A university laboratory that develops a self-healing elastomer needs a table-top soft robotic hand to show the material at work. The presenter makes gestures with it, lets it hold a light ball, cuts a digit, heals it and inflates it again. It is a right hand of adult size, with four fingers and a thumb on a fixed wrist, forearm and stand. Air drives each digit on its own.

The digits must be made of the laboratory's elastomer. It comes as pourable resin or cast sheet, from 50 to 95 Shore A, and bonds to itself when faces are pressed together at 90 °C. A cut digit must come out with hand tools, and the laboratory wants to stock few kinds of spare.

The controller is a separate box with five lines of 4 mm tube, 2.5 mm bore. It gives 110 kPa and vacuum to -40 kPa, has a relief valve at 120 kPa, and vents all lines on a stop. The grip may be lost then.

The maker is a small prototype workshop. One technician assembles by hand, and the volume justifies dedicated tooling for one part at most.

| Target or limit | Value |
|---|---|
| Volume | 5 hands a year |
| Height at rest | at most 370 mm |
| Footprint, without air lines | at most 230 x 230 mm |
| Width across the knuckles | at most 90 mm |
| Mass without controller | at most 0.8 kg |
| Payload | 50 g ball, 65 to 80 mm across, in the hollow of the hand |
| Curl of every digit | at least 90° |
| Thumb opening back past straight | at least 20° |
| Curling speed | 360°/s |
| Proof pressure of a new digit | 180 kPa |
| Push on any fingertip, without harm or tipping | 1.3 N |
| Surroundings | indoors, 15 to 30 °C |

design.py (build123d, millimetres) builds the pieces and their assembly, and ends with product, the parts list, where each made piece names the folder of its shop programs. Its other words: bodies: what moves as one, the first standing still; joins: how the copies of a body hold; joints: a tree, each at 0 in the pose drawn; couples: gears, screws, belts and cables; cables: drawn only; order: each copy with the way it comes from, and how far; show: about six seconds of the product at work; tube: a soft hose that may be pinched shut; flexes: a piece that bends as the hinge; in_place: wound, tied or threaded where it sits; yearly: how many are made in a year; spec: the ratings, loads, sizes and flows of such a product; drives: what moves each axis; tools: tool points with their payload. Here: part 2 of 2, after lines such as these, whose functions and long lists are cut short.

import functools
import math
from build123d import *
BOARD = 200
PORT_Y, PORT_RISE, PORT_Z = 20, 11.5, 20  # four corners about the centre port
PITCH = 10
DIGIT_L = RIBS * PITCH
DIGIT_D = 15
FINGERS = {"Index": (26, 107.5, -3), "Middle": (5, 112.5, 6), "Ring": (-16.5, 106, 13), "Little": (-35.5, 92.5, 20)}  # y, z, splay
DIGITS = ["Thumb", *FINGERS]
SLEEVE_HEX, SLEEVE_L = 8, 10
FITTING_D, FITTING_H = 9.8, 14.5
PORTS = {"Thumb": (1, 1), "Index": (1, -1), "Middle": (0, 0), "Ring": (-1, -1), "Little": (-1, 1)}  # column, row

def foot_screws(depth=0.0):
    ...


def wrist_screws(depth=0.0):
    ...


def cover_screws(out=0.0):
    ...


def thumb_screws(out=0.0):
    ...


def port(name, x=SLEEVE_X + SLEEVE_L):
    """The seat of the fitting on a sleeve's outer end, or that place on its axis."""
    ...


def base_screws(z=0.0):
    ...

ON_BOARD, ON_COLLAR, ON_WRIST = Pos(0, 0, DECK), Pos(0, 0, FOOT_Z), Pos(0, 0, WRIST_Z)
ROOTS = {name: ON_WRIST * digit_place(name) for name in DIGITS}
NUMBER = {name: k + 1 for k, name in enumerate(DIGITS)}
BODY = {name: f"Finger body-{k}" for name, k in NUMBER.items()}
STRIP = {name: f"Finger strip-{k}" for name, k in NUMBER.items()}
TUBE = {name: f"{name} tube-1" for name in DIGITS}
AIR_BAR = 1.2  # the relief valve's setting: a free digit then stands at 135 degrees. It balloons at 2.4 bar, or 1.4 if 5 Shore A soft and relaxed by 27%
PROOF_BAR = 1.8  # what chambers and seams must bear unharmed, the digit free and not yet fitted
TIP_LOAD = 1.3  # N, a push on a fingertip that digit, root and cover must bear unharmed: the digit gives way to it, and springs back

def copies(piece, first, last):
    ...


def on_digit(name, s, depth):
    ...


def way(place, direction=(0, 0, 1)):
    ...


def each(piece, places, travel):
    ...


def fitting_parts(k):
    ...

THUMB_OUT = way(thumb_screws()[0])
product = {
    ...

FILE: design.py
    "order": [
        *[{"group": f"port {k}", "steps": [{"put": [f"Port sleeve-{k}"]}, {"put": fitting_parts(k + len(DIGITS)), "from": [-1, 0, 0], "travel": 10}]}
          for k in NUMBER.values()],
        *[{"group": name.lower(), "steps": [
            {"put": [BODY[name]]},
            {"put": [f"Stem-{k}"], "from": way(ROOTS[name], (0, 0, -1)), "travel": 12},  # it is cast in, and leaves the mould in its body
            {"put": [STRIP[name]], "from": way(ROOTS[name], (1, 0, 0)), "travel": 15}]} for name, k in NUMBER.items()],
        {"group": "hand", "steps": [
            {"put": ["Palm-1"]},
            *each("Insert M2", enumerate(cover_screws() + thumb_screws(), 1), 10),
            *each("Insert M3", enumerate(wrist_screws(), 1), 10),
            {"put": ["@thumb"], "from": THUMB_OUT, "travel": 30},
            *[{"put": [f"@{name.lower()}"], "from": [-1, 0, 0], "travel": 30} for name in FINGERS]]},
        {"group": "board", "steps": [
            {"put": ["Board-1"]},
            # The tape is laid on each edge and folded over
            *[{"put": [f"Edge tape-{k + 1}"], "from": way(Rot(0, 0, 90 * k), (1, 0, 0)), "travel": 30} for k in range(4)]]},
        {"put": ["Collar-1"]},
        *each("Insert M3", enumerate(foot_screws() + base_screws(), 5), 15),
        *[{"put": [f"@port {k}"], "path": [[-SLEEVE_L - 1, 0, 0], [0, -PORTS[name][0] * PORT_Y / 2, 0], [0, 0, 60]]}
          for name, k in sorted(NUMBER.items(), key=lambda item: PORTS[item[0]][1])],
        *[{"put": fitting_parts(k), "from": [1, 0, 0], "travel": 15} for k in NUMBER.values()],
        {"put": ["Front shell-1"], "from": [1, 0, 0], "travel": 60},
        *each("Shell screw", enumerate(foot_screws(), 5), 15),  # run in loosely, and tightened once the rear shell's forks are in
        {"put": ["@hand"], "from": [-1, 0, 0], "travel": 30},  # onto the front shell's rails, which carry it
        # A tube goes on its stem before the digit is laid in. It is led down the open back of the forearm, and plugged in from under
        # the collar, the upper row first
        *[{"put": [TUBE[name]], "in_place": "threaded"} for name in sorted(DIGITS, key=lambda name: -PORTS[name][1])],
        {"put": ["Rear shell-1"], "from": [-1, 0, 0], "travel": 50},
        *each("Washer", enumerate(wrist_screws(), 1), 10),
        *each("Shell screw", enumerate(wrist_screws(), 1), 15),
        {"put": ["Back cover-1"], "from": [-1, 0, 1], "travel": 15},
        {"put": copies("Cover screw", 1, 4), "from": [-1, 0, 0], "travel": 12},
        {"put": ["Thumb cover-1"], "from": THUMB_OUT, "travel": 15},
        {"put": copies("Cover screw", 5, 7), "from": THUMB_OUT, "travel": 12},
        {"put": ["@board"], "from": [0, 0, -1], "travel": 20},
        {"put": copies("Board screw", 1, 4), "from": [0, 0, -1], "travel": 25},
    ],
    "show": [
        {"move": dict(thumb=-28, index=88, middle=76, ring=21, little=-16), "seconds": 1.2},
        {"move": dict(thumb=28, index=105, middle=30, ring=10, little=0), "seconds": 1.2},  # index and thumb close in
        {"move": dict(thumb=45, index=0, middle=0, ring=110, little=100), "seconds": 1.2},  # two fingers up
        {"move": dict(thumb=20, index=110, middle=115, ring=115, little=100), "seconds": 1.2},  # the hand closes
        {"move": {name.lower(): 0 for name in DIGITS}, "seconds": 1.2},  # the hand opens
    ],
    "spec": {
        "grams": 660,
        "size": [BOARD, BOARD, 332],
        "loads": [*[{"in": BODY[name], "bar": PROOF_BAR} for name in DIGITS],
                  *[{"on": STRIP[name], "newtons": TIP_LOAD, "at": on_digit(name, DIGIT_L - PITCH / 2, 0), "way": way(ROOTS[name], (-1, 0, 0))}
                    for name in DIGITS]],
        "flows": [{"of": "air", "bar": AIR_BAR, "bore": 1.5, "in": tuple((ON_BOARD * port(name) * Pos(0, 0, FITTING_H)).position),
                   "out": on_digit(name, DIGIT_L - PITCH / 2, DIGIT_D / 2)} for name in DIGITS],
    },
}
